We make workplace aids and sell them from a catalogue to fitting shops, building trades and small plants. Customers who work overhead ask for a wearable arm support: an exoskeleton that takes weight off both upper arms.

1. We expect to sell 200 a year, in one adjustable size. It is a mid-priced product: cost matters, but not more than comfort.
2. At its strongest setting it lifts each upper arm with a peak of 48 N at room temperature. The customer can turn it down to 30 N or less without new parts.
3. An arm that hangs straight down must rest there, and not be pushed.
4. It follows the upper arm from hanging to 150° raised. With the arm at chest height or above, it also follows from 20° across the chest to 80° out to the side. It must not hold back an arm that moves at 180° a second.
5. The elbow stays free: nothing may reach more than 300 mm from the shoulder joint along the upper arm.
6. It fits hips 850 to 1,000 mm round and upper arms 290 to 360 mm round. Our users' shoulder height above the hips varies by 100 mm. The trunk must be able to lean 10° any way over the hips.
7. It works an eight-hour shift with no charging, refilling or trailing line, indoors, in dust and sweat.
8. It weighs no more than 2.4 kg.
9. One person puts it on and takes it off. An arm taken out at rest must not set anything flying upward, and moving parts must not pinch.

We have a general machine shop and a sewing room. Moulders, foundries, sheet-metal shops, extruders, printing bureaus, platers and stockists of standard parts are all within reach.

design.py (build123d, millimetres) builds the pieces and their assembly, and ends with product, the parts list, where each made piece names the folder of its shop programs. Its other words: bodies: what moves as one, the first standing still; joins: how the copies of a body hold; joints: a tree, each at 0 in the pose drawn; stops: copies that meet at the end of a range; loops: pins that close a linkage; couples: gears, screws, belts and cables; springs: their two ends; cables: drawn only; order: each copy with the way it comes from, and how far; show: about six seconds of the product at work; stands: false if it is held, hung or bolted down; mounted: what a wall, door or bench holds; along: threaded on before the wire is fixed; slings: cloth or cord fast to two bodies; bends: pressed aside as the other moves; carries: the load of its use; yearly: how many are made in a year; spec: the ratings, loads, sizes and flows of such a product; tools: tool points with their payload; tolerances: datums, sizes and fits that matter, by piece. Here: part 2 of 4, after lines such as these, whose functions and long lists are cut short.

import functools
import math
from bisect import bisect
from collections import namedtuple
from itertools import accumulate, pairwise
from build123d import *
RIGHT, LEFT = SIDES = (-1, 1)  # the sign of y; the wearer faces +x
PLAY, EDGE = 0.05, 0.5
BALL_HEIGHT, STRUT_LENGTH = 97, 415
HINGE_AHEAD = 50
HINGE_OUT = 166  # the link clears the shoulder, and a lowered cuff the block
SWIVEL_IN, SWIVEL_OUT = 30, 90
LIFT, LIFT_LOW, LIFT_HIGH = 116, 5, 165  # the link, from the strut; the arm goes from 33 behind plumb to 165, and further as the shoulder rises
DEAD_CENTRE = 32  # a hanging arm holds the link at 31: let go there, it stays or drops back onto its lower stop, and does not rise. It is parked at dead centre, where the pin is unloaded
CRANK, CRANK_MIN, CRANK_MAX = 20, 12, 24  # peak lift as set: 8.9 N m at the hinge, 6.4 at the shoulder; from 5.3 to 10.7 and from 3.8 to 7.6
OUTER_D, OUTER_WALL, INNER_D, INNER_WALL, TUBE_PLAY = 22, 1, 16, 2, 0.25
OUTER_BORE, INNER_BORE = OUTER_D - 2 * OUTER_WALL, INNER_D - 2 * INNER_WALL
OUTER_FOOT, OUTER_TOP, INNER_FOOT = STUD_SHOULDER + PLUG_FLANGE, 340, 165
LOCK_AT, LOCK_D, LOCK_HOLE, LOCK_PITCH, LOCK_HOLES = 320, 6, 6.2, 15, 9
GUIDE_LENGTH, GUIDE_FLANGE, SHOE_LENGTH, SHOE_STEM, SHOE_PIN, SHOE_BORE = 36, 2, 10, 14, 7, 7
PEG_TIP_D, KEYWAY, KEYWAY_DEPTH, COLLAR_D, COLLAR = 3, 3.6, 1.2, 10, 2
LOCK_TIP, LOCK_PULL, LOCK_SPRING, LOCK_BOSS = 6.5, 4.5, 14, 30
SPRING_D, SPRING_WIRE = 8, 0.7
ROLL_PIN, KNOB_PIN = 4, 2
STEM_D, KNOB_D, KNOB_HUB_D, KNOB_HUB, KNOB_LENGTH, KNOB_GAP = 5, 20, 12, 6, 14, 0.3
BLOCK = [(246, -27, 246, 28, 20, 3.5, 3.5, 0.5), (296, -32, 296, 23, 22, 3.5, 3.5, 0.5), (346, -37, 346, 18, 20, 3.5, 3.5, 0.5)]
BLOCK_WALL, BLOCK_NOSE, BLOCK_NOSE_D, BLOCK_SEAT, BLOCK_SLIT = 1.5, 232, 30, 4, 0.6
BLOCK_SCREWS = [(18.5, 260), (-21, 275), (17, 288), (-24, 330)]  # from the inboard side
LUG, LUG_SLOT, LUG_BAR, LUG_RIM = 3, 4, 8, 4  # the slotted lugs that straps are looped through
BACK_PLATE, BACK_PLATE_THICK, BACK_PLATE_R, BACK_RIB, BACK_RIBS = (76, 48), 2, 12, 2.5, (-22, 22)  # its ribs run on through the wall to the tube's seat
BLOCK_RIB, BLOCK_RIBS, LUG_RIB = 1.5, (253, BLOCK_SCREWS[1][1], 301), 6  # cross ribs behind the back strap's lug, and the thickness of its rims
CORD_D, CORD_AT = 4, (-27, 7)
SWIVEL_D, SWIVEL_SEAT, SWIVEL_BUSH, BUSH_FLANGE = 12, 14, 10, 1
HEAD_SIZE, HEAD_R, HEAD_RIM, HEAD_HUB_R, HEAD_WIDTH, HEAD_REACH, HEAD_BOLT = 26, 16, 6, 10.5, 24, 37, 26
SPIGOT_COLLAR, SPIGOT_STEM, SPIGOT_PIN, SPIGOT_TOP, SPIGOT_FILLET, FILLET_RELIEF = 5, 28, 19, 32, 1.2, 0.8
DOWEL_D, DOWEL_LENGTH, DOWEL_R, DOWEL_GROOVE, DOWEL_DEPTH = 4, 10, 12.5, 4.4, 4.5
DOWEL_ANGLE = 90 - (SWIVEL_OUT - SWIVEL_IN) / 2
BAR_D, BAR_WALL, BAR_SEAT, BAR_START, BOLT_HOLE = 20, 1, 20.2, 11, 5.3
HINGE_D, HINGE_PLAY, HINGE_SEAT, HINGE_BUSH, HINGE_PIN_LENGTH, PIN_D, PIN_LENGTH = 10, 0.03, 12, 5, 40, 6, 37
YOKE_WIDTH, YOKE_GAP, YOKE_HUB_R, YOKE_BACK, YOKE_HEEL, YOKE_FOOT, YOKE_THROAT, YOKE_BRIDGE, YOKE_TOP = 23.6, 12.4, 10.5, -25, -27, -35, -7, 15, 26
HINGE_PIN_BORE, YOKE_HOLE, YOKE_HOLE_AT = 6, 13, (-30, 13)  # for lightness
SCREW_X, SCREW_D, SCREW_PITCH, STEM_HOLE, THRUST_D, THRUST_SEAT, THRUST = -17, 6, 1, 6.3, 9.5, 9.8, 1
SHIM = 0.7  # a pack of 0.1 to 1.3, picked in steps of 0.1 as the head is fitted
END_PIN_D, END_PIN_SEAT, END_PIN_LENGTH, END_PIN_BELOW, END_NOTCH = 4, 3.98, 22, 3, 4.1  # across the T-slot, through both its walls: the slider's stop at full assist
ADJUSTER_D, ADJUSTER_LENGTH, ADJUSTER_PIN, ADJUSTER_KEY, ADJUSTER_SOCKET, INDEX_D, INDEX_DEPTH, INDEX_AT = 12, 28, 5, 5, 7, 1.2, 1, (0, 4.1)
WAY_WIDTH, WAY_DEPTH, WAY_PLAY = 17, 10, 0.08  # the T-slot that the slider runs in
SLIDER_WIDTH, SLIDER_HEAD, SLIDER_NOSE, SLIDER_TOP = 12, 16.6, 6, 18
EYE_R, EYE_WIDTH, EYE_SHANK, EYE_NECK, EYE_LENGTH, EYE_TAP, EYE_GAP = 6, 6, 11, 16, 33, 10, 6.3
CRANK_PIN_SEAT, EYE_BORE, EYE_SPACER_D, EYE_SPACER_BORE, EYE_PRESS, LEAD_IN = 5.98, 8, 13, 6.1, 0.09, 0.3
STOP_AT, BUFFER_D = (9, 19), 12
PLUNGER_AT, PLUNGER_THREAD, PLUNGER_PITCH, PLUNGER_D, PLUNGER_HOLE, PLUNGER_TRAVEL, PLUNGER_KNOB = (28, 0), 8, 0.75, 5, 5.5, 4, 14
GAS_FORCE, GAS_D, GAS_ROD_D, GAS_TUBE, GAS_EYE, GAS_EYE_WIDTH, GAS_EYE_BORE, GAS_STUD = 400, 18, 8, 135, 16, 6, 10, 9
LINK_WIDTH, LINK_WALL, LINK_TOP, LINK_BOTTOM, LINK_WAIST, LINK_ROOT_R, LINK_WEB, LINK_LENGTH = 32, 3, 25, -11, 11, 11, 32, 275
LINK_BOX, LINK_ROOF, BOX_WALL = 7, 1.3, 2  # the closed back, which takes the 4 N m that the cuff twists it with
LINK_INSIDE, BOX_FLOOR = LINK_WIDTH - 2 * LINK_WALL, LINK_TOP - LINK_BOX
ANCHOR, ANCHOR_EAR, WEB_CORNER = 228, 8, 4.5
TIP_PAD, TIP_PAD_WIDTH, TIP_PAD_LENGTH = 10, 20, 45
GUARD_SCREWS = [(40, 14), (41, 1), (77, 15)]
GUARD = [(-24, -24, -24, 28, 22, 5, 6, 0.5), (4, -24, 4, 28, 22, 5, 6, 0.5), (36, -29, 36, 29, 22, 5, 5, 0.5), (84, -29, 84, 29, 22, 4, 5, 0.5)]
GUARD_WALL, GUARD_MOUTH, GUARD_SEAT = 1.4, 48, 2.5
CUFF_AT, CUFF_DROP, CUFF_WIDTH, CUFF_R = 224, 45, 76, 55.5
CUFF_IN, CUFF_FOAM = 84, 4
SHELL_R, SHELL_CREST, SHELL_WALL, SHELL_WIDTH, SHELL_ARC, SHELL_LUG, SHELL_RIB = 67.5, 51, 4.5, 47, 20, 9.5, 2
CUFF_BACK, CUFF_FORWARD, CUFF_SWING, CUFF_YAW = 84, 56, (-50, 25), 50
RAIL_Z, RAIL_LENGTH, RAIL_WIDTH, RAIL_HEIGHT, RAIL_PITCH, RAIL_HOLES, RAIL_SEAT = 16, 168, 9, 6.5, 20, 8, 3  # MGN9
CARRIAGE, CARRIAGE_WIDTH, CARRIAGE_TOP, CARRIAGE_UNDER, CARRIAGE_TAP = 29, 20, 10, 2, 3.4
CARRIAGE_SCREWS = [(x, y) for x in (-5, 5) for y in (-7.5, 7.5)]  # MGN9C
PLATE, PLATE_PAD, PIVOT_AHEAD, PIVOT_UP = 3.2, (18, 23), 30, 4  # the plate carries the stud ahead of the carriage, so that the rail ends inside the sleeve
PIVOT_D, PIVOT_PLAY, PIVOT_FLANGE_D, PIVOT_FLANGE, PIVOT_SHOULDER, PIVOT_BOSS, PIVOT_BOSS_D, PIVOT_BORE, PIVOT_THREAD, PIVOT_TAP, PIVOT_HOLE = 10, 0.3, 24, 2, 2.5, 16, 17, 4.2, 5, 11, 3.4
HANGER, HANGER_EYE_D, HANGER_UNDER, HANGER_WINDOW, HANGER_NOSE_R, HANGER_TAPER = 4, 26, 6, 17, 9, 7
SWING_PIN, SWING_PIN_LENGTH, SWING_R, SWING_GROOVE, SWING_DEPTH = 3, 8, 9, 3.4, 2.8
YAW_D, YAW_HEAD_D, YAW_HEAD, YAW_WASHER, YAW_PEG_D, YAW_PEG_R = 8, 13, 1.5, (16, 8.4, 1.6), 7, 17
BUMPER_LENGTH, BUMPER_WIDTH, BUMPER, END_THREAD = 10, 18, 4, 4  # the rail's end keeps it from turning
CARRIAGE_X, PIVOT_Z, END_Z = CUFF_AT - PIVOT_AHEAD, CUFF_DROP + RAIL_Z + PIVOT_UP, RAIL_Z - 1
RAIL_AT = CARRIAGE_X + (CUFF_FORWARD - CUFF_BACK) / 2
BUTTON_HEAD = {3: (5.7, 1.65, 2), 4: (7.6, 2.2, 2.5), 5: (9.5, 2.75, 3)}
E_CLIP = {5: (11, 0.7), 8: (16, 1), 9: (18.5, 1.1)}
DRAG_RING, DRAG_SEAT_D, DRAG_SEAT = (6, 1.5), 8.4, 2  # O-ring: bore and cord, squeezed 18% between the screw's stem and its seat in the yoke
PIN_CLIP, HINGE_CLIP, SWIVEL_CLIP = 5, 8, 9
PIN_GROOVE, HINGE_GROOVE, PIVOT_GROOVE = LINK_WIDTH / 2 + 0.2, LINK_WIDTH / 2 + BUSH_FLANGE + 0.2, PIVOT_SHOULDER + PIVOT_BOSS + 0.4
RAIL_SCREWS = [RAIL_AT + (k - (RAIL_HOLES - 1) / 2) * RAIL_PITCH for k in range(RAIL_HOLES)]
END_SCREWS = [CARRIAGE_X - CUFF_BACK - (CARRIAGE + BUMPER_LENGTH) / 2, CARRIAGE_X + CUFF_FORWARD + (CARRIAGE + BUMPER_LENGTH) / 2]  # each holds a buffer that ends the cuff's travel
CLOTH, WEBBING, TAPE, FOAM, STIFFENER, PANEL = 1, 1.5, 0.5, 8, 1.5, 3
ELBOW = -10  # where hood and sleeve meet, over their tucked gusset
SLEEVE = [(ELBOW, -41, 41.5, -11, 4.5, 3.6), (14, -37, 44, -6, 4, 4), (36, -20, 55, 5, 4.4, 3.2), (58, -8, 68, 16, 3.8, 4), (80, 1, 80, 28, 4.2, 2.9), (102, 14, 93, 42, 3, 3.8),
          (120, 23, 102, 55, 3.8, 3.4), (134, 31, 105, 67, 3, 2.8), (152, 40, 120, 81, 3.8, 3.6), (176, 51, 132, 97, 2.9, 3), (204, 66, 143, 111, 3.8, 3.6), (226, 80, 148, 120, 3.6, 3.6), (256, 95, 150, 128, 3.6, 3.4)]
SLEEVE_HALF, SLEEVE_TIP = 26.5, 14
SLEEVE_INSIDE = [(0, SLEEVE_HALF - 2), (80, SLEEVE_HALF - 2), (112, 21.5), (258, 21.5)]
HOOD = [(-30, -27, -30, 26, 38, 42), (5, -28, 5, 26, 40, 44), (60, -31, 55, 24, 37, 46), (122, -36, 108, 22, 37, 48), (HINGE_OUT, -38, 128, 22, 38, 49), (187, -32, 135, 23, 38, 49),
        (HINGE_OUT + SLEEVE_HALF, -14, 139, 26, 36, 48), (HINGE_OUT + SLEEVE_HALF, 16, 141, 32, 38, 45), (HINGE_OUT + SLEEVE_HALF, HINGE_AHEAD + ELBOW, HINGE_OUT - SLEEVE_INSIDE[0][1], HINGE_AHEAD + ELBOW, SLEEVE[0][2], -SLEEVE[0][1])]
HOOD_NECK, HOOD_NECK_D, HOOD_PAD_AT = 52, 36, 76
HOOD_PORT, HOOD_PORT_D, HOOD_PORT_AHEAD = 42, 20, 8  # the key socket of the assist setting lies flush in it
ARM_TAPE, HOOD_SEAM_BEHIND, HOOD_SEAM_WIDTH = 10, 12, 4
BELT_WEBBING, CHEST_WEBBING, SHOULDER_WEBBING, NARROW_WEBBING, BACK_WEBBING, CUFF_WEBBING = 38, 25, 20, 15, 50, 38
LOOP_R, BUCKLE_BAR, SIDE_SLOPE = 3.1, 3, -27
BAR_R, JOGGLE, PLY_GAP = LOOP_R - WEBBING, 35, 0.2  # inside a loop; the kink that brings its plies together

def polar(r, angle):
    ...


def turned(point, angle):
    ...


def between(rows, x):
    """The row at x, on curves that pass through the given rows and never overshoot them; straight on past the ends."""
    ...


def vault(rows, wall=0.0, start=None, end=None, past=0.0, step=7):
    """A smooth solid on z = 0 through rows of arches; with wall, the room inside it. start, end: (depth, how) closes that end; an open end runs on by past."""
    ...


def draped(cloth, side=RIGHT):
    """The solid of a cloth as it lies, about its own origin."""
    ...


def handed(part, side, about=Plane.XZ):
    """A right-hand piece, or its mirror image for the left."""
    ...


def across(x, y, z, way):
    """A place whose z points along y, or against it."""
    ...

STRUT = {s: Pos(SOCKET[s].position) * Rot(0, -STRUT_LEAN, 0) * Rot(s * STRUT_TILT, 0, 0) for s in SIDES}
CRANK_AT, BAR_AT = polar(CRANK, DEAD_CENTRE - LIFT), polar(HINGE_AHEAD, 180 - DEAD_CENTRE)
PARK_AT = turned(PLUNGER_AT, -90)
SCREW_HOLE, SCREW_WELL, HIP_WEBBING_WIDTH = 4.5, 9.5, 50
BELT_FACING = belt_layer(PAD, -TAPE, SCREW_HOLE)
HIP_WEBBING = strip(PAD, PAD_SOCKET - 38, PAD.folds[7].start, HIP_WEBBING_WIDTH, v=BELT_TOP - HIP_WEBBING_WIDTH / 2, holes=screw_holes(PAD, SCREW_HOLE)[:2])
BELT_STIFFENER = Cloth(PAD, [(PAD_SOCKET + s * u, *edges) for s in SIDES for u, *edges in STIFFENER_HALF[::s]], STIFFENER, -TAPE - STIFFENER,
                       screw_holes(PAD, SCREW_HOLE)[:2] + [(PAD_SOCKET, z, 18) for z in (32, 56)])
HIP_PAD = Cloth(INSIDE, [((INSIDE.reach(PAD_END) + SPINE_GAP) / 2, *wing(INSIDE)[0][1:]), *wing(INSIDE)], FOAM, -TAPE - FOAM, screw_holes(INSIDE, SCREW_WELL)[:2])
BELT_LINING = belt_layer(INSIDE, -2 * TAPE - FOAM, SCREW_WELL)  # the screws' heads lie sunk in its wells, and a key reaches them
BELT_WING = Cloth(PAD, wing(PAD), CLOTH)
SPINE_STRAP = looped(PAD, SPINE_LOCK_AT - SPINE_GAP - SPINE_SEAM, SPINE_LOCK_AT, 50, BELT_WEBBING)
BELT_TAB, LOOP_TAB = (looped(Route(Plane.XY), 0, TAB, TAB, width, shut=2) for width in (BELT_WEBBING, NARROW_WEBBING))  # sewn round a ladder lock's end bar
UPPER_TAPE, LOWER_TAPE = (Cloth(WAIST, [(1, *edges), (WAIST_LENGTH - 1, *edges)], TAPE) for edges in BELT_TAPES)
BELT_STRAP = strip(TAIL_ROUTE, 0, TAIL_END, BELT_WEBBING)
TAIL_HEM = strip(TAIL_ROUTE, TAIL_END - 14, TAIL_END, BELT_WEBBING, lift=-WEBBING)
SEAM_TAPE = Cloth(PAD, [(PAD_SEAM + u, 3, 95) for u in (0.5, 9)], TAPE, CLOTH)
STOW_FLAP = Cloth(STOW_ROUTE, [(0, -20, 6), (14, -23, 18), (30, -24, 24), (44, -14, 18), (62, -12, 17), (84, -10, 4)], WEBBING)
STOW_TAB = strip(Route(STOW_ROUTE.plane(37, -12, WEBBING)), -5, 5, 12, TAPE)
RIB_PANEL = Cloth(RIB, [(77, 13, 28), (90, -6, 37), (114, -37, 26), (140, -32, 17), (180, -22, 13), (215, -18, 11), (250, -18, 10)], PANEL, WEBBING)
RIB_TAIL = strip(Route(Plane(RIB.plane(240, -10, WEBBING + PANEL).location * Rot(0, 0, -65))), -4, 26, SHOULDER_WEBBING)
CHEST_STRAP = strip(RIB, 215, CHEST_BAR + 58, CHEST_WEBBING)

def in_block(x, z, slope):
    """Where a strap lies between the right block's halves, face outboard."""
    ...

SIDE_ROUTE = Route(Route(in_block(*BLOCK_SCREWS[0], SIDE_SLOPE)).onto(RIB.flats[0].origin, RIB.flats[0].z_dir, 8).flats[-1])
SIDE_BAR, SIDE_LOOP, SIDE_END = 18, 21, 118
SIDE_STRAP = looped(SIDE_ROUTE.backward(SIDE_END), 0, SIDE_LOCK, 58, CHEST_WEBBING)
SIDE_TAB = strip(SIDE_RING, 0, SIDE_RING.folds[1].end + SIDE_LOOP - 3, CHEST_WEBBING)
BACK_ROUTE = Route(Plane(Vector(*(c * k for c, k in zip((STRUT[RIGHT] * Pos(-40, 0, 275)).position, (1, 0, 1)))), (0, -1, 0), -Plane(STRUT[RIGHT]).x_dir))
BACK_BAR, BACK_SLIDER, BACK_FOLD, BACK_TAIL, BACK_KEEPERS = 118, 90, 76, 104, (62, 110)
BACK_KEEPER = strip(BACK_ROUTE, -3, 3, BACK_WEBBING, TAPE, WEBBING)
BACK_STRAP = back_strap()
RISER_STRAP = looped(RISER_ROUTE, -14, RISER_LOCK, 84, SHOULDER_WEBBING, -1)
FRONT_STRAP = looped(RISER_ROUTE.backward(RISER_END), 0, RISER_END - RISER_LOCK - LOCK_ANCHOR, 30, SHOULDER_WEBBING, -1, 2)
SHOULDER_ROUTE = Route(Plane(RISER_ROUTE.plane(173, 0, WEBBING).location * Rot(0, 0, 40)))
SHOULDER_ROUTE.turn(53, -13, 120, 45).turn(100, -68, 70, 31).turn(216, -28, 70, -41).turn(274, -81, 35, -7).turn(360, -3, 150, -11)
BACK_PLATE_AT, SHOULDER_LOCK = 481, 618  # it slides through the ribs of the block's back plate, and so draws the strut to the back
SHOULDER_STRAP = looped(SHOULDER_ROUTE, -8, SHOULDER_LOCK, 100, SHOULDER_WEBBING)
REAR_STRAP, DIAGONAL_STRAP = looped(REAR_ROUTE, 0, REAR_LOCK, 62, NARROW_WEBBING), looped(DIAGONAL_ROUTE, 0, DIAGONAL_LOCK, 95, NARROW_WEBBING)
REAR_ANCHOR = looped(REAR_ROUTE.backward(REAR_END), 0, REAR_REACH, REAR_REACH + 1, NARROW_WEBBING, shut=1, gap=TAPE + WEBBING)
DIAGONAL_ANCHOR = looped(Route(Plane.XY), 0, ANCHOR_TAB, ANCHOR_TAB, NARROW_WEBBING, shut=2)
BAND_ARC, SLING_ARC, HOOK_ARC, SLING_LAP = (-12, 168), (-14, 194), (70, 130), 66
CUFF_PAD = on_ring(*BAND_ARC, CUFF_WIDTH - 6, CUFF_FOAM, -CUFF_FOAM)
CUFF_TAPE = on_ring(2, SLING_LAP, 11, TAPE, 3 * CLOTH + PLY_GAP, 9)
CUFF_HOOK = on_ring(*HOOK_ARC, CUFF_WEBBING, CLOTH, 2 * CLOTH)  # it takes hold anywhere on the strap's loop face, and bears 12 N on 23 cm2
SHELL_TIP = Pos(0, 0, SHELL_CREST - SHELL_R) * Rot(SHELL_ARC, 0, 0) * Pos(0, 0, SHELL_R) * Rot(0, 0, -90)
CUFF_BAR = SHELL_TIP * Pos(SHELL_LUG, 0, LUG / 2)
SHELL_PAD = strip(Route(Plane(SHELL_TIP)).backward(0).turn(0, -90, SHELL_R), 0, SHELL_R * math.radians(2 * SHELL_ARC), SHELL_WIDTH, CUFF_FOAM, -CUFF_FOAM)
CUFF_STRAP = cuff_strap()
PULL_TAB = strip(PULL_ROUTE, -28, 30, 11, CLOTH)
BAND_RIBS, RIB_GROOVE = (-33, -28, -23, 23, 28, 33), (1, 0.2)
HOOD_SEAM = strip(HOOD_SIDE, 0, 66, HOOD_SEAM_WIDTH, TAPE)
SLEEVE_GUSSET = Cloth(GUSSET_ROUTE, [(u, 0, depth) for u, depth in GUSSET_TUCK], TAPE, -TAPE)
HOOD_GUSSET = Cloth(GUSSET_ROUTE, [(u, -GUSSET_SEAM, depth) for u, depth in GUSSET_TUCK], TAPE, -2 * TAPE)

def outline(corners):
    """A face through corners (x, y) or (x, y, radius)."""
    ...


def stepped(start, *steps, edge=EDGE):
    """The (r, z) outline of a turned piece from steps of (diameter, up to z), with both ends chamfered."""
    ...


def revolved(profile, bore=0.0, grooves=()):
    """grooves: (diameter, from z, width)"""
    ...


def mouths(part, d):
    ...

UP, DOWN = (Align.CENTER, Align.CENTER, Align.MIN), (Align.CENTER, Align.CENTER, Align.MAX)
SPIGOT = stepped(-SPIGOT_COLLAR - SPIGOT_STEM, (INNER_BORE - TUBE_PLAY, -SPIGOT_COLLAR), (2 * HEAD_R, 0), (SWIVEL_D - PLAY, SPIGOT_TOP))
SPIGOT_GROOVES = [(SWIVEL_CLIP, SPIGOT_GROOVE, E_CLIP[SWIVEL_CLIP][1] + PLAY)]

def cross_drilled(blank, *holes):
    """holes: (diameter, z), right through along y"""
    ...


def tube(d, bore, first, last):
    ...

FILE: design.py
KNOB = stepped(0, (KNOB_HUB_D, KNOB_HUB), (KNOB_D, KNOB_LENGTH))


def make_knob():
    return cross_drilled(revolved(KNOB, STEM_D), (KNOB_PIN, KNOB_HUB / 2))


def block_half(ribs):
    """A ribbed half shell that lies on the strut's tube, with x up the strut and y ahead."""
    ends = dict(start=(6, "flat"), end=(5, "flat"), step=3)
    with BuildPart() as half:
        add(vault(BLOCK, **ends))
        add(vault(BLOCK, BLOCK_WALL, **ends), mode=Mode.SUBTRACT)
        with BuildSketch():
            seat = OUTER_D / 2 + BLOCK_WALL
            add(outline([(BLOCK_NOSE, 0), (BLOCK_NOSE, seat), (BLOCK_NOSE + 5, BLOCK_NOSE_D / 2, 6), (BLOCK[0][0] + 3, BLOCK_NOSE_D / 2), (BLOCK[0][0] + 3, seat), (BLOCK[-1][0] - 1, seat), (BLOCK[-1][0] - 1, 0)]))
            with Locations(*((z, 0) for z in ribs)):  # each rib runs on round the seat
                Rectangle(BLOCK_RIB, seat + 1, align=(Align.CENTER, Align.MIN))
        revolve(axis=Axis.X, revolution_arc=180)
        for x, z in BLOCK_SCREWS:
            with Locations((z, x)):
                Cylinder(4.2, block_skin(x + math.copysign(4.2, x), z) - BLOCK_WALL / 2, align=UP)
        for z in ribs:
            with BuildSketch(Plane.YZ.offset(z)):
                add(block_rib(z))
            extrude(amount=BLOCK_RIB / 2, both=True)
        with BuildSketch(Plane.YZ):
            Circle(OUTER_D / 2)
        extrude(amount=OUTER_TOP + GUIDE_FLANGE + 0.3, mode=Mode.SUBTRACT)
        with BuildSketch(Plane.YZ):
            Circle(INNER_D / 2 + 1)
        extrude(amount=STRUT_LENGTH, mode=Mode.SUBTRACT)
    return half.part


def block_skin(x, z):
    back, _, front, half, n, *_ = between(BLOCK, z)
    return half * (1 - abs((2 * x - back - front) / (front - back)) ** n) ** (1 / n)


def block_rib(z):
    """It ties the back wall to the tube's seat."""
    back = between(BLOCK, z)[0] + BLOCK_WALL / 2
    wall = [(back + x, block_skin(back + x - BLOCK_WALL / 2, z) - BLOCK_WALL / 2) for x in (0.7, 3, 7)]
    return outline([(0, 0), (back, 0), *wall, (0, OUTER_D / 2)])


def on_block(plane):
    """A plane of the harness, as the right block's halves see it."""
    return Plane((STRUT[RIGHT] * Plane.ZX.location).inverse() * plane.location)


def strap_lug(width, root, ribbed=False):
    """A flat eye whose bar has a round back, about the origin; the strap pulls toward +x."""
    with BuildPart() as lug:
        with BuildSketch():
            with Locations((LUG_BAR - LUG / 2, 0)):
                RectangleRounded(LUG_BAR + LUG_SLOT + root, width + 1 + 2 * LUG_RIM, 3, align=(Align.MAX, Align.CENTER))
            Rectangle(LUG_SLOT + LUG / 2, width + 1, align=(Align.MAX, Align.CENTER), mode=Mode.SUBTRACT)
        extrude(amount=LUG / 2, both=True)
        Cylinder(LUG / 2, width + 1, rotation=(90, 0, 0))
        if ribbed:
            with BuildSketch():
                with Locations(*((LUG_BAR - LUG / 2, s * (width + 1 + LUG_RIB) / 2) for s in SIDES)):
                    RectangleRounded(LUG_BAR + LUG_SLOT + root, LUG_RIB, 2, align=(Align.MAX, Align.CENTER))
            extrude(amount=LUG_RIB / 2, both=True)
    return lug.part


@functools.cache
def make_block_cover(side):
    if side == LEFT:
        return handed(make_block_cover(RIGHT), side, Plane.XY)
    with BuildPart() as cover:
        add(block_half(BLOCK_RIBS[1:2]))
        with Locations((LOCK_AT, 0, OUTER_D / 2)):  # shuts the stop peg in
            Cylinder(COLLAR_D / 2 + 2, COLLAR + 2.5, align=UP)
        with Locations((LOCK_AT, 0)):
            Hole(COLLAR_D / 2 + 0.25, OUTER_D / 2 + COLLAR + 0.2)
        with Locations(*((z, x) for x, z in BLOCK_SCREWS)):
            Hole(1.15, 10)
        mirror(about=Plane.XY, mode=Mode.REPLACE)
        with Locations(on_block(SIDE_ROUTE.plane(SIDE_BAR, 0, LOOP_R))):
            add(strap_lug(CHEST_WEBBING, 6))
        with BuildSketch(on_block(in_block(*BLOCK_SCREWS[0], SIDE_SLOPE).offset(WEBBING))):  # the lug's root
            with Locations((1.5, 0)):
                Rectangle(9, CHEST_WEBBING + 1 + 2 * LUG_RIM, align=(Align.MIN, Align.CENTER))
        extrude(amount=8, both=True)
        with Locations((BLOCK[0][0] - BLOCK_SLIT, 0)):  # only the lug's lower rim reaches across, under the other half
            Box(OUTER_TOP, 100, 20, align=(Align.MIN, Align.CENTER, Align.MIN), mode=Mode.SUBTRACT)
        Box(2 * OUTER_TOP, BLOCK_NOSE_D + BLOCK_SLIT, 20, align=UP, mode=Mode.SUBTRACT)
    return cover.part


@functools.cache
def make_block_body(side):
    if side == LEFT:
        return handed(make_block_body(RIGHT), side, Plane.XY)
    plate, lug = on_block(SHOULDER_ROUTE.plane(BACK_PLATE_AT)), on_block(BACK_ROUTE.backward(BACK_BAR).plane(0, 0, -BAR_R))
    with BuildPart() as body:
        add(block_half(BLOCK_RIBS))
        with BuildSketch(plate):  # the assist tips the strut forward: this plate bears on the wearer's back, and keeps the height knob off it
            RectangleRounded(*BACK_PLATE, BACK_PLATE_R)
        extrude(amount=-BACK_PLATE_THICK)
        with BuildSketch(*(Plane(plate.from_local_coords((u, 0, 0)), plate.y_dir, plate.x_dir) for u in BACK_RIBS)):
            Polygon((-20, -1), (22, -1), (22, 29), (-16, 5), align=None)
            Rectangle(SHOULDER_WEBBING + 2, WEBBING + 1, align=(Align.CENTER, Align.MIN), mode=Mode.SUBTRACT)
        extrude(amount=BACK_RIB / 2, both=True)
        with BuildSketch(Plane.YZ):
            Circle(OUTER_D / 2)
        extrude(amount=OUTER_TOP, mode=Mode.SUBTRACT)
        with Locations(lug):
            add(strap_lug(BACK_WEBBING, 6, ribbed=True))
        with BuildSketch(lug):  # the lug's root
            with Locations((-LUG / 2 - LUG_SLOT - 4, 0)):
                Rectangle(LUG, BACK_WEBBING)
        extrude(amount=-12)
        with Locations((LOCK_AT, 0, OUTER_D / 2)):
            Cylinder(COLLAR_D / 2 + 2.5, LOCK_BOSS - OUTER_D / 2, align=UP)
        with Locations((LOCK_AT, 0)):
            Hole(COLLAR_D / 2 + 0.25, OUTER_D / 2 + COLLAR + LOCK_PULL)
            Hole(SPRING_D / 2 + 0.4, OUTER_D / 2 + COLLAR + LOCK_SPRING)
            Hole(STEM_D / 2 + 0.25)
        with Locations(*((z, x, LOCK_BOSS) for x, z in BLOCK_SCREWS)):
            CounterBoreHole(1.7, 3.1, LOCK_BOSS - BLOCK_SEAT)
        with Locations(Pos(BLOCK[-1][0], *CORD_AT) * Rot(0, 90, 0)):
            Hole(CORD_D / 2 + 0.3, 2 * BLOCK_WALL)
        split(bisect_by=Plane.XY.offset(BLOCK_SLIT))  # so that the screws draw the halves onto the tube
    return body.part


# Swivel


def make_swivel_spigot():
    with BuildPart() as spigot:
        add(cross_drilled(revolved(SPIGOT, grooves=SPIGOT_GROOVES), (ROLL_PIN, -SPIGOT_COLLAR - SPIGOT_PIN)))
        roots = mouths(spigot, SWIVEL_D - PLAY) + mouths(spigot, INNER_BORE - TUBE_PLAY)
        fillet([e for e in roots if abs(e.center().Z + SPIGOT_COLLAR / 2) < SPIGOT_COLLAR], SPIGOT_FILLET)
        with Locations(*(polar(DOWEL_R, s * DOWEL_ANGLE) for s in SIDES)):  # one hole for each hand
            Hole(DOWEL_D / 2)
    return spigot.part


def head_plan(rim):
    """The head's outline, with or without the rim that carries its stop groove."""
    with BuildSketch() as plan:
        half = [(-HEAD_HUB_R, HEAD_HUB_R, HEAD_HUB_R - 0.5), (BAR_START, HEAD_WIDTH / 2), (HEAD_REACH, HEAD_WIDTH / 2, 1)]
        add(outline(half + [(x, -y, *r) for x, y, *r in half[::-1]]))
        if rim:
            Rectangle(BAR_START, HEAD_WIDTH, align=(Align.MIN, Align.CENTER))
            Circle(HEAD_R)
            fillet(plan.vertices().filter_by_position(Axis.X, 1, HEAD_R), 12)
    return plan.sketch


def make_swivel_head():
    with BuildPart() as head:
        extrude(head_plan(False), HEAD_SIZE / 2, both=True)
        extrude(Plane.XY.offset(-HEAD_SIZE / 2) * head_plan(True), HEAD_RIM)
        Hole(SWIVEL_SEAT / 2)  # H7, for bushes 12 x 14
        with BuildSketch(Plane.YZ.offset(BAR_START)):
            Circle(BAR_SEAT / 2)
        extrude(amount=HEAD_REACH, mode=Mode.SUBTRACT)
        chamfer(mouths(head, SWIVEL_SEAT) + [max(mouths(head, BAR_SEAT), key=lambda e: e.center().X)], EDGE)
        with Locations((HEAD_BOLT, 0)):
            Hole(BOLT_HOLE / 2)
        with BuildSketch(Plane.XY.offset(-HEAD_SIZE / 2)):
            SlotArc(Edge.make_three_point_arc(*(polar(DOWEL_R, 180 + k * (SWIVEL_IN + SWIVEL_OUT) / 2) for k in (-1, 0, 1))), DOWEL_GROOVE)
        extrude(amount=DOWEL_DEPTH, mode=Mode.SUBTRACT)
    return head.part


BAR_END = HINGE_OUT + 12


def make_shoulder_tube():
    return cross_drilled(tube(BAR_D, BAR_D - 2 * BAR_WALL, BAR_START + 0.5, BAR_END), (BOLT_HOLE, HEAD_BOLT), (BOLT_HOLE, HINGE_OUT))


# Lift hinge

LOW_STOP, HIGH_STOP = (turned(STOP_AT, lift - 90 - DEAD_CENTRE) for lift in (LIFT_LOW, LIFT_HIGH))
CRADLE_TIP, END_PIN_AT = (LOW_STOP[0] + 1.2, LOW_STOP[1] - BUFFER_D / 2), (SCREW_X, -CRANK_MAX - END_PIN_BELOW)
SEAT_FRONT, CRADLE_TOP, BRIDGE_SLOPE = SCREW_X + ADJUSTER_D / 2, YOKE_TOP - DRAG_SEAT, 20  # the upper stop's face swells round the O-ring's seat, and slopes over the T-slot's end
WAY_FLOOR, WAY_LIP, WAY_END = SCREW_X - WAY_DEPTH / 2, SCREW_X + WAY_DEPTH / 2, SLIDER_TOP - CRANK_MIN


def yoke_side():
    """At the low stop the buffer lies in a cradle of its own radius."""
    tail = [turned((x - HINGE_AHEAD, z), -DEAD_CENTRE) for x, z in ((6, HEAD_SIZE / 2), (-HEAD_SIZE / 2, HEAD_SIZE / 2), (-HEAD_SIZE / 2, -HEAD_SIZE / 2))]
    slope, low, high = math.tan(math.radians(DEAD_CENTRE)), LOW_STOP[0] - BUFFER_D / 2, HIGH_STOP[0] - BUFFER_D / 2
    bridge = [(x, YOKE_HUB_R / math.cos(math.radians(BRIDGE_SLOPE)) - x * math.tan(math.radians(BRIDGE_SLOPE))) for x in (YOKE_HUB_R, high)]
    return outline([(SEAT_FRONT, CRADLE_TOP, 1), (SEAT_FRONT, YOKE_TOP, 0.5), (SCREW_X - 10, YOKE_TOP, 5.5), (*tail[0], 3), (*tail[1], 8), (*tail[2], 8), (YOKE_BACK, tail[2][1] - (YOKE_BACK - tail[2][0]) * slope, 5.5),
                    (YOKE_BACK, YOKE_HEEL, 2), (WAY_LIP - 0.5, YOKE_FOOT, 5), (5, YOKE_FOOT, 8), (*CRADLE_TIP, 0.5), (low, CRADLE_TIP[1], BUFFER_D / 2), (low, -10, 5.5),
                    (YOKE_HUB_R, -5, 9), (*bridge[0], YOKE_HUB_R), (*bridge[1], 5.5), (high, CRADLE_TOP - 2, 5.5)])


def make_yoke():
    with BuildPart() as yoke:
        with BuildSketch(Plane.XZ):
            add(yoke_side())
            for d, place in ((HINGE_D, (0, 0)), (BAR_SEAT, BAR_AT), (YOKE_HOLE, YOKE_HOLE_AT), (PLUNGER_HOLE, PARK_AT), (END_PIN_SEAT, END_PIN_AT)):
                with Locations(place):
                    Circle(d / 2, mode=Mode.SUBTRACT)
        extrude(amount=YOKE_WIDTH / 2, both=True)
        chamfer(mouths(yoke, BAR_SEAT) + [e for e in mouths(yoke, HINGE_D) if e.is_closed], EDGE)
        chamfer(mouths(yoke, END_PIN_SEAT) + mouths(yoke, PLUNGER_HOLE), LEAD_IN)
        for floor, depth, width, end in ((WAY_FLOOR, 40, YOKE_GAP, WAY_END), (YOKE_THROAT, 40, YOKE_GAP, YOKE_HUB_R + 1), (WAY_FLOOR, WAY_DEPTH, WAY_WIDTH, WAY_END)):
            with BuildSketch(Plane.YZ.offset(floor)):
                SlotCenterPoint((0, YOKE_FOOT), (0, end), width)
            extrude(amount=depth, mode=Mode.SUBTRACT)
        with Locations((SCREW_X, 0, YOKE_TOP)):
            Hole(DRAG_SEAT_D / 2, DRAG_SEAT)
        with Locations((SCREW_X, 0, YOKE_BRIDGE)):
            Cylinder(THRUST_SEAT / 2, YOKE_BRIDGE, align=DOWN, mode=Mode.SUBTRACT)
            Hole(STEM_HOLE / 2)
        with Locations(Pos(BAR_AT[0], 0, BAR_AT[1]) * Rot(0, DEAD_CENTRE, 0)):
            Hole(BOLT_HOLE / 2)
    return yoke.part


SLIDER_BACK, SLIDER_FACE, NOTCH_TOP = WAY_FLOOR + WAY_PLAY / 2, WAY_LIP - WAY_PLAY / 2, END_PIN_D / 2 - END_PIN_BELOW


def make_crank_slider():
    """A T-nut: in the yoke's greased T-slot its head takes the gas spring's side force and its couple of 8.3 N m, and leaves the screw only a straight pull or push."""
    with BuildPart() as slider:
        with BuildSketch(Plane.YZ.offset(SLIDER_BACK)):
            with Locations((0, -SLIDER_NOSE)):
                Rectangle(SLIDER_HEAD, SLIDER_TOP + SLIDER_NOSE, align=(Align.CENTER, Align.MIN))
        extrude(amount=SLIDER_FACE - SLIDER_BACK)
        with BuildSketch(Plane.YZ.offset(SLIDER_FACE)):
            Rectangle(SLIDER_WIDTH, 2 * SLIDER_NOSE)
        extrude(amount=SLIDER_NOSE - SLIDER_FACE)
        with BuildSketch(Plane.YZ.offset(SLIDER_NOSE)):
            Rectangle(EYE_GAP, 2 * SLIDER_NOSE)
        extrude(amount=SLIDER_FACE - SLIDER_NOSE, mode=Mode.SUBTRACT)
        with Locations(across(0, 0, 0, 1)):
            Hole(CRANK_PIN_SEAT / 2)
        with BuildSketch(Plane.XZ):  # this notch seats on the end pin: 3 N m on the key make 2.5 kN, 60 MPa here and 95 in the yoke
            SlotCenterPoint((SCREW_X, -SLIDER_NOSE), (SCREW_X, NOTCH_TOP - END_NOTCH / 2), END_NOTCH)
        extrude(amount=SLIDER_HEAD, both=True, mode=Mode.SUBTRACT)
        with Locations((SCREW_X, 0, NOTCH_TOP)):
            Hole(SCREW_D / 2)
            Cylinder(STEM_HOLE / 2, SLIDER_NOSE, align=DOWN, mode=Mode.SUBTRACT)
        chamfer(max(mouths(slider, CRANK_PIN_SEAT), key=lambda e: e.center().Y), LEAD_IN)
    return slider.part


# The screw floats in its hole between two thrust washers, and locks itself; shims under its head leave it 0.1 of end play at most. An O-ring round its stem drags, whatever the play, and keeps the setting as the load changes sides
# Its shoulder and the yoke's end pin stop the slider; both sides are matched by counting turns from there, 0.45 N m each
SCREW_END, ADJUSTER_AT, ADJUSTER_BORE = -CRANK_MAX, YOKE_TOP + THRUST + SHIM + PLAY, 2 * ADJUSTER_PIN + 1
SCREW_RELIEF = (4.7, WAY_END - 2, 2)
CRANK_SCREW = stepped(SCREW_END, (SCREW_D, WAY_END), (7.5, YOKE_BRIDGE - THRUST - 2), (THRUST_D, YOKE_BRIDGE - THRUST), (SCREW_D - PLAY, ADJUSTER_AT + 2 * ADJUSTER_PIN), edge=0.7)
ADJUSTER = stepped(0, (ADJUSTER_D, ADJUSTER_LENGTH))
HINGE_PIN = stepped(-HINGE_PIN_LENGTH / 2, (HINGE_D - HINGE_PLAY, HINGE_PIN_LENGTH / 2))
LINK_PIN = stepped(-PIN_LENGTH / 2, (PIN_D - PLAY, PIN_LENGTH / 2), edge=0.3)
HINGE_PIN_GROOVES, LINK_PIN_GROOVES = ([(d, z, E_CLIP[d][1] + PLAY) for z in (at, -at - E_CLIP[d][1] - PLAY)] for d, at in ((HINGE_CLIP, HINGE_GROOVE), (PIN_CLIP, PIN_GROOVE)))
EYE_SPACER = stepped(0.3, (EYE_SPACER_D, (LINK_INSIDE - GAS_EYE_WIDTH) / 2), (GAS_EYE_BORE + EYE_PRESS, LINK_INSIDE / 2 - 0.1), edge=0.3)  # pressed into the gas spring's eye, up to its shoulder


def make_crank_screw():
    return cross_drilled(revolved(CRANK_SCREW, grooves=[SCREW_RELIEF]), (KNOB_PIN, ADJUSTER_AT + ADJUSTER_PIN))


def make_adjusting_head():
    with BuildPart() as head:  # for a 5 mm hexagon key, ISO 2936: 0.9 N m with the link parked
        add(cross_drilled(revolved(ADJUSTER, ADJUSTER_KEY), (KNOB_PIN, ADJUSTER_PIN)))
        Hole(SCREW_D / 2, ADJUSTER_BORE)
        with BuildSketch(Plane.XY.offset(ADJUSTER_LENGTH)):
            RegularPolygon(ADJUSTER_KEY / 2 + PLAY, 6, major_radius=False)
        extrude(amount=-ADJUSTER_SOCKET, mode=Mode.SUBTRACT)
        with Locations((*INDEX_AT, ADJUSTER_LENGTH)):  # the dot that turns are counted by
            Hole(INDEX_D / 2, INDEX_DEPTH)
    return head.part


def make_hinge_pin():
    return revolved(HINGE_PIN, HINGE_PIN_BORE, HINGE_PIN_GROOVES)


def make_link_pin():
    return revolved(LINK_PIN, grooves=LINK_PIN_GROOVES)


def make_eye_spacer():
    return revolved(EYE_SPACER, EYE_SPACER_BORE)


def make_stop_buffer():
    return tube(BUFFER_D, PIN_D, -LINK_INSIDE / 2 + 0.5, LINK_INSIDE / 2 - 0.5)


def rod_eye_side():
    """The hollow in its back passes the hinge pin at full lift."""
    return outline([(-EYE_R, -EYE_R, EYE_R), (4, -EYE_R, 20), (12, -5, 20), (EYE_LENGTH, -5), (EYE_LENGTH, 5), (18, 5, 4), (11.5, 1.2, 4.2), (7, 1.2, 3.2), (3.2, EYE_R, 2.5), (-EYE_R, EYE_R, EYE_R - 0.5)])


def make_rod_eye():
    with BuildPart() as eye:
        with BuildSketch(Plane.XZ):
            add(rod_eye_side())
            Circle(EYE_BORE / 2, mode=Mode.SUBTRACT)
        extrude(amount=EYE_SHANK / 2, both=True)
        with Locations(*((EYE_NECK, way * (EYE_WIDTH + EYE_SHANK) / 2, 0) for way in SIDES)):
            Box(30, EYE_SHANK, 30, align=(Align.MAX, Align.CENTER, Align.CENTER), mode=Mode.SUBTRACT)
        with Locations(Pos(EYE_LENGTH, 0, 0) * Rot(0, 90, 0)):  # M6, the gas spring's rod end
            Hole(SCREW_D / 2, EYE_TAP + 2)
        chamfer([e for e in mouths(eye, EYE_BORE) if e.is_closed], LEAD_IN)
    return eye.part


def link_side():
    ear = [(ANCHOR - 22, LINK_WAIST, 20), (ANCHOR - 5, -ANCHOR_EAR, 8), (ANCHOR + 6, -ANCHOR_EAR, 8), (ANCHOR + 14, LINK_WAIST, 10)]
    return outline([(LINK_LENGTH, LINK_TOP), (STOP_AT[0] - 5, LINK_TOP, 7), (-LINK_ROOT_R, 5, 11), (-LINK_ROOT_R, LINK_BOTTOM, LINK_ROOT_R), (35, LINK_BOTTOM, 15), (64, LINK_WAIST, 40), *ear, (LINK_LENGTH, LINK_WAIST, 2)])


def link_section():
    """The extrusion's outline and its hollow, as (y, z): a flat box with a flange down each side of the gas spring."""
    half = [(LINK_INSIDE / 2, BOX_FLOOR), (LINK_INSIDE / 2, LINK_BOTTOM), (LINK_WIDTH / 2, LINK_BOTTOM), (LINK_WIDTH / 2, LINK_TOP)]
    hollow = [(LINK_WIDTH / 2 - BOX_WALL, z) for z in (BOX_FLOOR + LINK_ROOF, LINK_TOP - LINK_ROOF)]
    return [points + [(-y, z) for y, z in points[::-1]] for points in (half, hollow)]


LINK_HOLES = {HINGE_SEAT: [(0, 0)], PIN_D: [STOP_AT, (ANCHOR, 0)], PLUNGER_THREAD: [PLUNGER_AT], 3: GUARD_SCREWS + [(x, RAIL_Z) for x in RAIL_SCREWS], END_THREAD: [(x, END_Z) for x in END_SCREWS]}


def make_arm_link():
    with BuildPart() as link:
        with BuildSketch(Plane.XZ):
            add(link_side())
            for d, places in LINK_HOLES.items():
                with Locations(*places):
                    Circle(d / 2, mode=Mode.SUBTRACT)
        extrude(amount=LINK_WIDTH / 2, both=True)
        rims = [e for face in link.faces().filter_by(Plane.XZ) for e in face.outer_wire().edges()]
        chamfer(rims + [e for d in (HINGE_SEAT, PIN_D) for e in mouths(link, d) if e.is_closed], LEAD_IN)
        with BuildSketch(Plane.YZ):
            with Locations((0, BOX_FLOOR)):
                Rectangle(LINK_INSIDE, LINK_TOP - LINK_BOTTOM, align=(Align.CENTER, Align.MAX))
            add(outline(link_section()[1]))
        extrude(amount=LINK_LENGTH, both=True, mode=Mode.SUBTRACT)
        with BuildSketch(Plane.XY.offset(LINK_TOP)):
            RectangleRounded(2 * LINK_WEB, LINK_INSIDE, WEB_CORNER)
        extrude(amount=-LINK_BOX, mode=Mode.SUBTRACT)
    return link.part


def make_tip_pad():
    back, front = LINK_LENGTH - TIP_PAD_LENGTH, LINK_LENGTH + TIP_PAD
    with BuildPart() as pad:  # foam over the top and the end of the link, inside the sleeve
        with BuildSketch():
            add(outline([(back, LINK_TOP), (LINK_LENGTH, LINK_TOP), (LINK_LENGTH, LINK_WAIST), (front, LINK_WAIST, 3), (front, LINK_TOP + 2, 8), (LINK_LENGTH - 20, LINK_TOP + TIP_PAD, 30), (back, LINK_TOP + TIP_PAD, 3)]))
        extrude(amount=TIP_PAD_WIDTH / 2, both=True)
    return pad.part

@functools.cache
def make_guard(side):
    if side == LEFT:
        return handed(make_guard(RIGHT), side, Plane.XY)
    with BuildPart() as guard:
        add(vault(GUARD, start=(-GUARD[0][0], "barrel"), step=4))
        add(vault(GUARD, GUARD_WALL, start=(-GUARD[0][0], "barrel"), past=2, step=4), mode=Mode.SUBTRACT)
        with BuildSketch():  # the yoke's way
            Polygon((-40, -40), (GUARD_MOUTH, -40), (GUARD_MOUTH, 0), (LINK_WEB, 0), (LINK_WEB, 40), (-40, 40), align=None)
        extrude(amount=LINK_INSIDE / 2, both=True, mode=Mode.SUBTRACT)
        with Locations(*((x, y, LINK_WIDTH / 2) for x, y in GUARD_SCREWS)):
            Cylinder(4.5, GUARD[0][4] - LINK_WIDTH / 2 - GUARD_WALL / 2, align=UP)
        with Locations(*((x, y, 30) for x, y in GUARD_SCREWS)):
            CounterBoreHole(1.7, 3.2, 30 - LINK_WIDTH / 2 - GUARD_SEAT)
        with Locations(PLUNGER_AT):
            Hole(PLUNGER_KNOB / 2 + 0.4)
    return guard.part


# Cuff

PIVOT = stepped(0, (PIVOT_FLANGE_D, PIVOT_FLANGE), (PIVOT_D + 2, PIVOT_SHOULDER), (PIVOT_D, PIVOT_GROOVE + 3))
PIVOT_GROOVES = [(HINGE_CLIP, PIVOT_GROOVE, E_CLIP[HINGE_CLIP][1] + PLAY)]
HANGER_Y = LINK_WIDTH / 2 + CARRIAGE_TOP + PLATE + PIVOT_SHOULDER + 0.2 - CUFF_IN
HANGER_LOW, HANGER_HIGH = PIVOT_Z - HANGER_UNDER, PIVOT_Z + PIVOT_BOSS_D / 2
YAW_GROOVE = (PIN_CLIP, HANGER_HIGH + YAW_WASHER[2], E_CLIP[PIN_CLIP][1] + PLAY)
YAW_PIN = stepped(SHELL_CREST, (YAW_HEAD_D, SHELL_CREST + YAW_HEAD), (YAW_D, YAW_GROOVE[1] + 3))
YAW_PEG_ANGLE = CUFF_YAW + HANGER_TAPER + math.degrees(math.asin((HANGER_NOSE_R + YAW_PEG_D / 2) / YAW_PEG_R))
PLATE_HOLES = {PIVOT_HOLE: CARRIAGE_SCREWS, BOLT_HOLE: [(PIVOT_AHEAD, PIVOT_UP)], SWING_PIN + 0.2: [(PIVOT_AHEAD, PIVOT_UP + SWING_R)]}


def plate_plan():
    (x, y), r = (size / 2 for size in PLATE_PAD), HANGER_EYE_D / 2
    return outline([(-x, -y, 4), (PIVOT_AHEAD + r, -y, r), (PIVOT_AHEAD + r, PIVOT_UP + r, r), (x, PIVOT_UP + r, 20), (-x, y, 4)])


def make_carriage_plate():
    with BuildPart() as plate:  # turned over for the other hand
        with BuildSketch():
            add(plate_plan())
            for d, places in PLATE_HOLES.items():
                with Locations(*places):
                    Circle(d / 2, mode=Mode.SUBTRACT)
        extrude(amount=PLATE / 2, both=True)
    return plate.part


def make_cuff_stud():
    with BuildPart() as stud:
        add(revolved(PIVOT, PIVOT_BORE, PIVOT_GROOVES))
        Hole(PIVOT_THREAD / 2, PIVOT_TAP)
        with Locations((0, SWING_R)):  # the swing pin also clocks it on the plate
            Hole(SWING_PIN / 2)
    return stud.part


def make_slide_buffer():
    with BuildPart() as buffer:
        Box(BUMPER_LENGTH, BUMPER_WIDTH, BUMPER, align=UP)
        Hole(SCREW_HOLE / 2)
    return buffer.part


def make_yaw_pin():
    # The shell hangs on its head, and it on the hanger by its clip and washer: 48 N make 0.6 MPa under the head
    return revolved(YAW_PIN, grooves=[YAW_GROOVE])


@functools.cache
def make_cuff_hanger(side):
    """It reaches from the stud over the middle of the arm; the stud's clip goes in through its window."""
    if side == LEFT:
        return handed(make_cuff_hanger(RIGHT), side)
    half, nose = HANGER_WINDOW / 2 + HANGER, polar(HANGER_NOSE_R, HANGER_TAPER)
    with BuildPart() as hanger:
        with BuildSketch(Plane.XY.offset(HANGER_LOW)):
            flank = [(PIVOT_BOSS_D / 2 + 1, HANGER_Y), (half, HANGER_Y + PIVOT_BOSS - HANGER, 10), (half, nose[1] - (half - nose[0]) / math.tan(math.radians(HANGER_TAPER)), 10), nose]
            add(outline(flank + [(-x, *rest) for x, *rest in flank[::-1]]))
            Circle(HANGER_NOSE_R)
            window = [(HANGER_WINDOW / 2, HANGER_Y + PIVOT_BOSS, 0.5), (HANGER_WINDOW / 2, flank[2][1]), (HANGER_WINDOW / 2 - 2, -HANGER_NOSE_R, 3)]
            add(outline(window + [(-x, *rest) for x, *rest in window[::-1]]), mode=Mode.SUBTRACT)
        extrude(amount=HANGER_HIGH - HANGER_LOW)
        with Locations(across(0, HANGER_Y, PIVOT_Z, 1)):
            Cylinder(HANGER_EYE_D / 2, HANGER, align=UP)
            Cylinder(PIVOT_BOSS_D / 2, PIVOT_BOSS, arc_size=180, align=(Align.CENTER, Align.MIN, Align.MIN))
            Hole((PIVOT_D + PIVOT_PLAY) / 2, PIVOT_BOSS)
        with BuildSketch(Plane.XZ.offset(-HANGER_Y)):  # the stud's pin ends the swing
            with Locations((0, PIVOT_Z)):
                SlotArc(Edge.make_three_point_arc(*(polar(SWING_R, 90 - angle) for angle in (CUFF_SWING[0], 0, CUFF_SWING[1]))), SWING_GROOVE)
        extrude(amount=-SWING_DEPTH, mode=Mode.SUBTRACT)
        Hole((YAW_D + PIVOT_PLAY) / 2, HANGER_HIGH)
    return hanger.part


def make_cuff_shell():
    under, over = ([tuple((SHELL_TIP * Pos(x, 0, z)).position)[1:] for x in (0, 2)] for z in (0, LUG))
    with BuildPart() as shell:
        with BuildSketch(Plane.YZ):
            with BuildLine():
                for ((y, z), _), crest in ((under, SHELL_CREST), (over, SHELL_CREST + SHELL_WALL)):
                    ThreePointArc((y, z), (0, crest), (-y, z))
                for s in SIDES:
                    Polyline(*((s * y, z) for y, z in under + over[::-1]))
            make_face()
        extrude(amount=SHELL_WIDTH / 2, both=True)
        with Locations(CUFF_BAR, Rot(0, 0, 180) * CUFF_BAR):
            add(strap_lug(CUFF_WEBBING, SHELL_LUG - LUG_SLOT - LUG / 2))
        with BuildSketch(*(Plane(Rot(0, 0, angle) * CUFF_BAR * Pos(0, s * (SHELL_WIDTH - LUG_RIM) / 2, 0) * Rot(90, 0, 0)) for angle in (0, 180) for s in SIDES)):  # ribs beside the slots
            Polygon((-2 * SHELL_LUG, 0), (LUG, 0), (LUG, LUG / 2), (-LUG_SLOT, LUG / 2 + SHELL_RIB), (-SHELL_LUG, LUG / 2 + SHELL_RIB), align=None)
        extrude(amount=LUG_RIM / 2, both=True)
        with Locations((0, 0, SHELL_CREST + YAW_HEAD)):
            Cylinder(HANGER_NOSE_R, HANGER_LOW - PIVOT_PLAY - SHELL_CREST - YAW_HEAD, align=UP)
            with Locations(*(polar(YAW_PEG_R, s * YAW_PEG_ANGLE - 90) for s in SIDES)):  # they meet the hanger's flanks, and end the yaw
                Cylinder(YAW_PEG_D / 2, PIVOT_Z - SHELL_CREST - YAW_HEAD, align=UP)
            Cylinder(YAW_HEAD_D / 2 + 0.3, 2 * YAW_HEAD, align=DOWN, mode=Mode.SUBTRACT)
            Hole((YAW_D + PIVOT_PLAY) / 2)
    return shell.part


def make_cuff_band():
    with BuildPart() as band:
        with BuildSketch(Plane.YZ):
            Rectangle(CUFF_WIDTH, CLOTH, align=(Align.CENTER, Align.MIN))
            with Locations(*((v, CLOTH) for v in BAND_RIBS)):
                Rectangle(*RIB_GROOVE, align=(Align.CENTER, Align.MAX), mode=Mode.SUBTRACT)
        revolve(axis=Axis((0, 0, -CUFF_R), (0, 1, 0)), revolution_arc=BAND_ARC[1] - BAND_ARC[0])
    return band.part



PLUNGER_EYELET, RAIL_WINDOW = 14.5, (END_SCREWS[1] - END_SCREWS[0] + 12, CARRIAGE_WIDTH + 3)  # hemmed openings in the inner half
SLEEVE_HEM, HEM_FLARE = 25.5, 15


@functools.cache
def sleeve_last(inboard, wall=0.0, past=0.0):
    rows = [(x, low, x, top, between(SLEEVE_INSIDE, x)[0] if inboard else SLEEVE_HALF, *((n0 + 1, n1 + 1, 0.5) if inboard else (n0, n1, (tape - low) / (top - low)))) for x, low, top, tape, n0, n1 in SLEEVE]
    with BuildPart() as last:
        add(vault(rows, wall, end=(SLEEVE_TIP, "flat"), past=past, step=3))
        if inboard:
            with BuildSketch(Plane.XY.offset(5).rotated((0, 0, LIFT - 90))):
                with Locations(PLUNGER_AT):
                    Circle(PLUNGER_EYELET / 2 - wall)
            extrude(amount=SLEEVE_HEM - 5 + past)
            inset = wall + past * math.tan(math.radians(HEM_FLARE))
            with BuildSketch(Plane.XY.offset(SLEEVE_HEM + past).rotated((0, 0, LIFT - 90))):
                with Locations((RAIL_AT, RAIL_Z)):
                    RectangleRounded(*(size - 2 * inset for size in RAIL_WINDOW), 8 - inset)
            extrude(amount=10 - SLEEVE_HEM - past, taper=-HEM_FLARE)
    return last.part


@functools.cache
def hood_last(lower, wall=0.0, past=0.0):
    with BuildPart() as last:
        add(vault([(*feet, depth if lower else height, 3.6, 3.6, 0.5) for *feet, height, depth in HOOD], wall, start=(20, "flat"), past=past, step=3))
        place, d, high = ((0, 0), HOOD_NECK_D, HOOD_NECK) if lower else ((HINGE_OUT, HOOD_PORT_AHEAD), HOOD_PORT_D, HOOD_PORT)
        with Locations((*place, 5)):
            Cylinder(d / 2 - wall, high - 5 + past, align=UP)
    return last.part


@functools.cache
def stretched(last, which):
    with BuildPart() as skin:
        add(last(which))
        add(last(which, CLOTH, 3), mode=Mode.SUBTRACT)
    return skin.part


def make_sleeve_outer(side):
    return handed(stretched(sleeve_last, False), side, Plane.XY)


def make_sleeve_inner(side):
    return handed(stretched(sleeve_last, True), -side, Plane.XY)


def make_hood_top(side):
    return handed(stretched(hood_last, False), side, Plane.XY)


def make_hood_bottom(side):
    return handed(stretched(hood_last, True), -side, Plane.XY)


def make_hood_pad():
    with BuildPart() as pad:  # foam that holds the hood off the shoulder tube
        with BuildSketch():
            add(outline([(-31, -45, 25), (21.4, -45, 25), (21.4, 35.5, 22), (-31, 35.5, 22)]))
            Circle(BAR_D / 2, mode=Mode.SUBTRACT)
        extrude(amount=FOAM / 2, both=True)
    return pad.part


def flat_tape(line):
    """Reflective tape, sewn on along a line of (x, y)."""
    with BuildPart() as tape:
        with BuildSketch():
            with BuildLine():
                low, high = (Spline(*((x, y + way * ARM_TAPE / 2) for x, y in line)) for way in (-1, 1))
                Line(low @ 0, high @ 0)
                Line(low @ 1, high @ 1)
            make_face()
        extrude(amount=TAPE / 2, both=True)
    return tape.part


def make_sleeve_tape():
    return flat_tape([(min(x, SLEEVE[-1][0] - SLEEVE_TIP + 2), tape) for x, _, _, tape, *_ in SLEEVE])


def make_hood_tape():
    return flat_tape([(-HINGE_AHEAD - HOOD_SEAM_BEHIND, SLEEVE[0][3] - 5), (-HINGE_AHEAD + 14, SLEEVE[0][3] - 3), (ELBOW, SLEEVE[0][3])])


# Straps and panels


def make_hip_pad(side):
    return draped(HIP_PAD, side)


def make_belt_facing():
    return draped(BELT_FACING)


def make_belt_lining():
    return draped(BELT_LINING)


def make_belt_wing(side):
    return draped(BELT_WING, side)


def make_hip_webbing(side):
    return draped(HIP_WEBBING, side)


def make_belt_stiffener():
    return draped(BELT_STIFFENER)


def make_upper_belt_tape():
    return draped(UPPER_TAPE)


def make_lower_belt_tape():
    return draped(LOWER_TAPE)


def make_belt_strap(side):
    return draped(BELT_STRAP, side)


def make_spine_strap():
    return draped(SPINE_STRAP)


def make_belt_tab():
    return draped(BELT_TAB)


def make_seam_tape():
    return draped(SEAM_TAPE)


def make_tail_hem():
    return draped(TAIL_HEM)


def make_stow_flap(side):
    return draped(STOW_FLAP, side)


def make_stow_tab():
    return draped(STOW_TAB)


def make_rib_tail():
    return draped(RIB_TAIL)


def make_rib_panel(side):
    return draped(RIB_PANEL, side)


def make_chest_strap(side):
    return draped(CHEST_STRAP, side)


def make_side_strap():
    return draped(SIDE_STRAP)


def make_side_tab():
    return draped(SIDE_TAB)


def make_riser_strap(side):
    return draped(RISER_STRAP, side)


def make_shoulder_strap(side):
    return draped(SHOULDER_STRAP, side)


def make_front_strap(side):
    return draped(FRONT_STRAP, side)


def make_loop_tab():
    return draped(LOOP_TAB)


def make_rear_strap(side):
    return draped(REAR_STRAP, side)


def make_rear_anchor(side):
    return draped(REAR_ANCHOR, side)


def make_diagonal_strap(side):
    return draped(DIAGONAL_STRAP, side)


def make_diagonal_anchor():
    return draped(DIAGONAL_ANCHOR)


def make_back_strap():
    return draped(BACK_STRAP)


def make_back_tape():
    return draped(BACK_KEEPER)


def make_cuff_pad():
    return draped(CUFF_PAD)


def make_shell_pad():
    return draped(SHELL_PAD)


def make_cuff_tape():
    return draped(CUFF_TAPE)


def make_cuff_strap():
    return draped(CUFF_STRAP)


def make_cuff_hook_tape():
    return draped(CUFF_HOOK)


def make_pull_tab():
    return draped(PULL_TAB)


def make_sleeve_gusset():
    return draped(SLEEVE_GUSSET)


def make_hood_gusset():
    return draped(HOOD_GUSSET)


def make_hood_seam():
    return draped(HOOD_SEAM)


def make_back_pad():
    with BuildPart() as pad:
        with BuildSketch():
            RectangleRounded(*BACK_PLATE, BACK_PLATE_R)
        extrude(amount=FOAM / 2, both=True)
    return pad.part


# Bought parts


def make_screw(d, length, head_d, head_height, key, crown):
    with BuildPart() as screw:
        Cylinder(head_d / 2, head_height, align=UP)
        fillet(screw.edges().sort_by(Axis.Z)[-1], crown)
        Cylinder(d / 2, length, align=DOWN)
        with BuildSketch(Plane.XY.offset(head_height)):
            RegularPolygon(key / 2, 6, major_radius=False)
        extrude(amount=-0.6 * head_height, mode=Mode.SUBTRACT)
    return screw.part


def make_button_screw(d, length):
    return make_screw(d, length, *BUTTON_HEAD[d], 0.8 * BUTTON_HEAD[d][1])


def make_lock_nut():
    with BuildPart() as nut:
        with BuildSketch():
            RegularPolygon(4, 6, major_radius=False)
        extrude(amount=4.7)
        Cylinder(3.5, 6.2, align=UP)
        Hole(2.5)
    return nut.part


def make_clip(groove):
    with BuildPart() as clip:
        with BuildSketch():
            Circle(E_CLIP[groove][0] / 2)
            Circle(groove / 2, mode=Mode.SUBTRACT)
            Rectangle(20, 0.85 * groove, align=(Align.MIN, Align.CENTER), mode=Mode.SUBTRACT)
        extrude(amount=E_CLIP[groove][1])
    return clip.part


def make_bush(bore, seat, length, mouth=LEAD_IN):
    with BuildPart() as bush:
        add(revolved([(seat / 2 - LEAD_IN, -length), (seat / 2, LEAD_IN - length), (seat / 2, 0), (seat / 2 + 3, 0), (seat / 2 + 3, BUSH_FLANGE)], bore))
        chamfer(max(mouths(bush, bore), key=lambda e: e.center().Z), mouth)
    return bush.part


def make_spring_pin(d, length):
    return revolved(stepped(-length / 2, (d, length / 2), edge=d / 10), 0.6 * d)


def make_dowel(d, length):
    return revolved(stepped(0, (d, length), edge=d / 10))


def make_gas_tube():
    with BuildPart() as gas:
        with BuildSketch(Plane.YZ.offset(-GAS_EYE)):
            Circle(GAS_D / 2)
        extrude(amount=-GAS_TUBE)
        fillet(mouths(gas, GAS_D), 2)
        with BuildSketch(Plane.XZ):
            SlotCenterPoint((-GAS_EYE / 2, 0), (0, 0), GAS_EYE_BORE + 6)
            Circle(GAS_EYE_BORE / 2, mode=Mode.SUBTRACT)
        extrude(amount=GAS_EYE_WIDTH / 2, both=True)
        with BuildSketch(Plane.YZ.offset(-GAS_EYE - 10)):
            Circle(GAS_ROD_D / 2 + PLAY)
        extrude(amount=-GAS_TUBE, mode=Mode.SUBTRACT)
    return gas.part


def make_gas_rod():
    return revolved(stepped(-GAS_STUD, (SCREW_D, 0), (GAS_ROD_D, 100)))


def make_plunger_body():
    with BuildPart() as body:
        with BuildSketch():
            RegularPolygon(5, 6, major_radius=False)
        extrude(amount=10)
        Cylinder(PLUNGER_THREAD / 2, LINK_WALL + 0.5, align=DOWN)
        Hole(PLUNGER_D / 2 + PLAY)
    return body.part


def make_plunger_pin():
    # Drawn back and locked out, as it is for work; the rest notch lies inside the knob
    return revolved(stepped(-LINK_WALL - 0.5, (PLUNGER_D, 10 + PLUNGER_TRAVEL), (8, 12 + PLUNGER_TRAVEL), (PLUNGER_KNOB, 17 + PLUNGER_TRAVEL)))


def make_cuff_rail():
    with BuildPart() as rail:
        Box(RAIL_LENGTH, RAIL_WIDTH, RAIL_HEIGHT, align=UP)
        with Locations(*((x - RAIL_AT, 0, RAIL_HEIGHT) for x in RAIL_SCREWS)):
            CounterBoreHole(1.75, 3, RAIL_HEIGHT - RAIL_SEAT)
    return rail.part


def make_cuff_carriage():
    with BuildPart() as carriage:
        Box(CARRIAGE, CARRIAGE_WIDTH, CARRIAGE_TOP - CARRIAGE_UNDER, align=DOWN)
        with Locations((0, 0, RAIL_HEIGHT + PLAY - CARRIAGE_TOP)):
            Box(CARRIAGE, RAIL_WIDTH + 2 * PLAY, RAIL_HEIGHT, align=DOWN, mode=Mode.SUBTRACT)
        with Locations(*CARRIAGE_SCREWS):
            Hole(1.5, CARRIAGE_TAP)
    return carriage.part


def make_strap_slider(width):
    """Three bars: both plies pass under the outer two and over the middle one."""
    length, window = 24, 6.5
    with BuildPart() as frame:
        with BuildSketch():
            RectangleRounded(length, width + 7, 3)
        extrude(amount=WEBBING + 2, both=True)
        fillet(frame.edges().group_by(Axis.Z)[-1], 1)
        Box(length, width + 1, 2 * WEBBING + PLY_GAP, mode=Mode.SUBTRACT)
        Box(2 * window + 4, width + 1, 6, align=UP, mode=Mode.SUBTRACT)
        with GridLocations(length / 2 + 4, 0, 2, 1):
            Box(length / 2, width + 1, 6, align=DOWN, mode=Mode.SUBTRACT)
    return frame.part
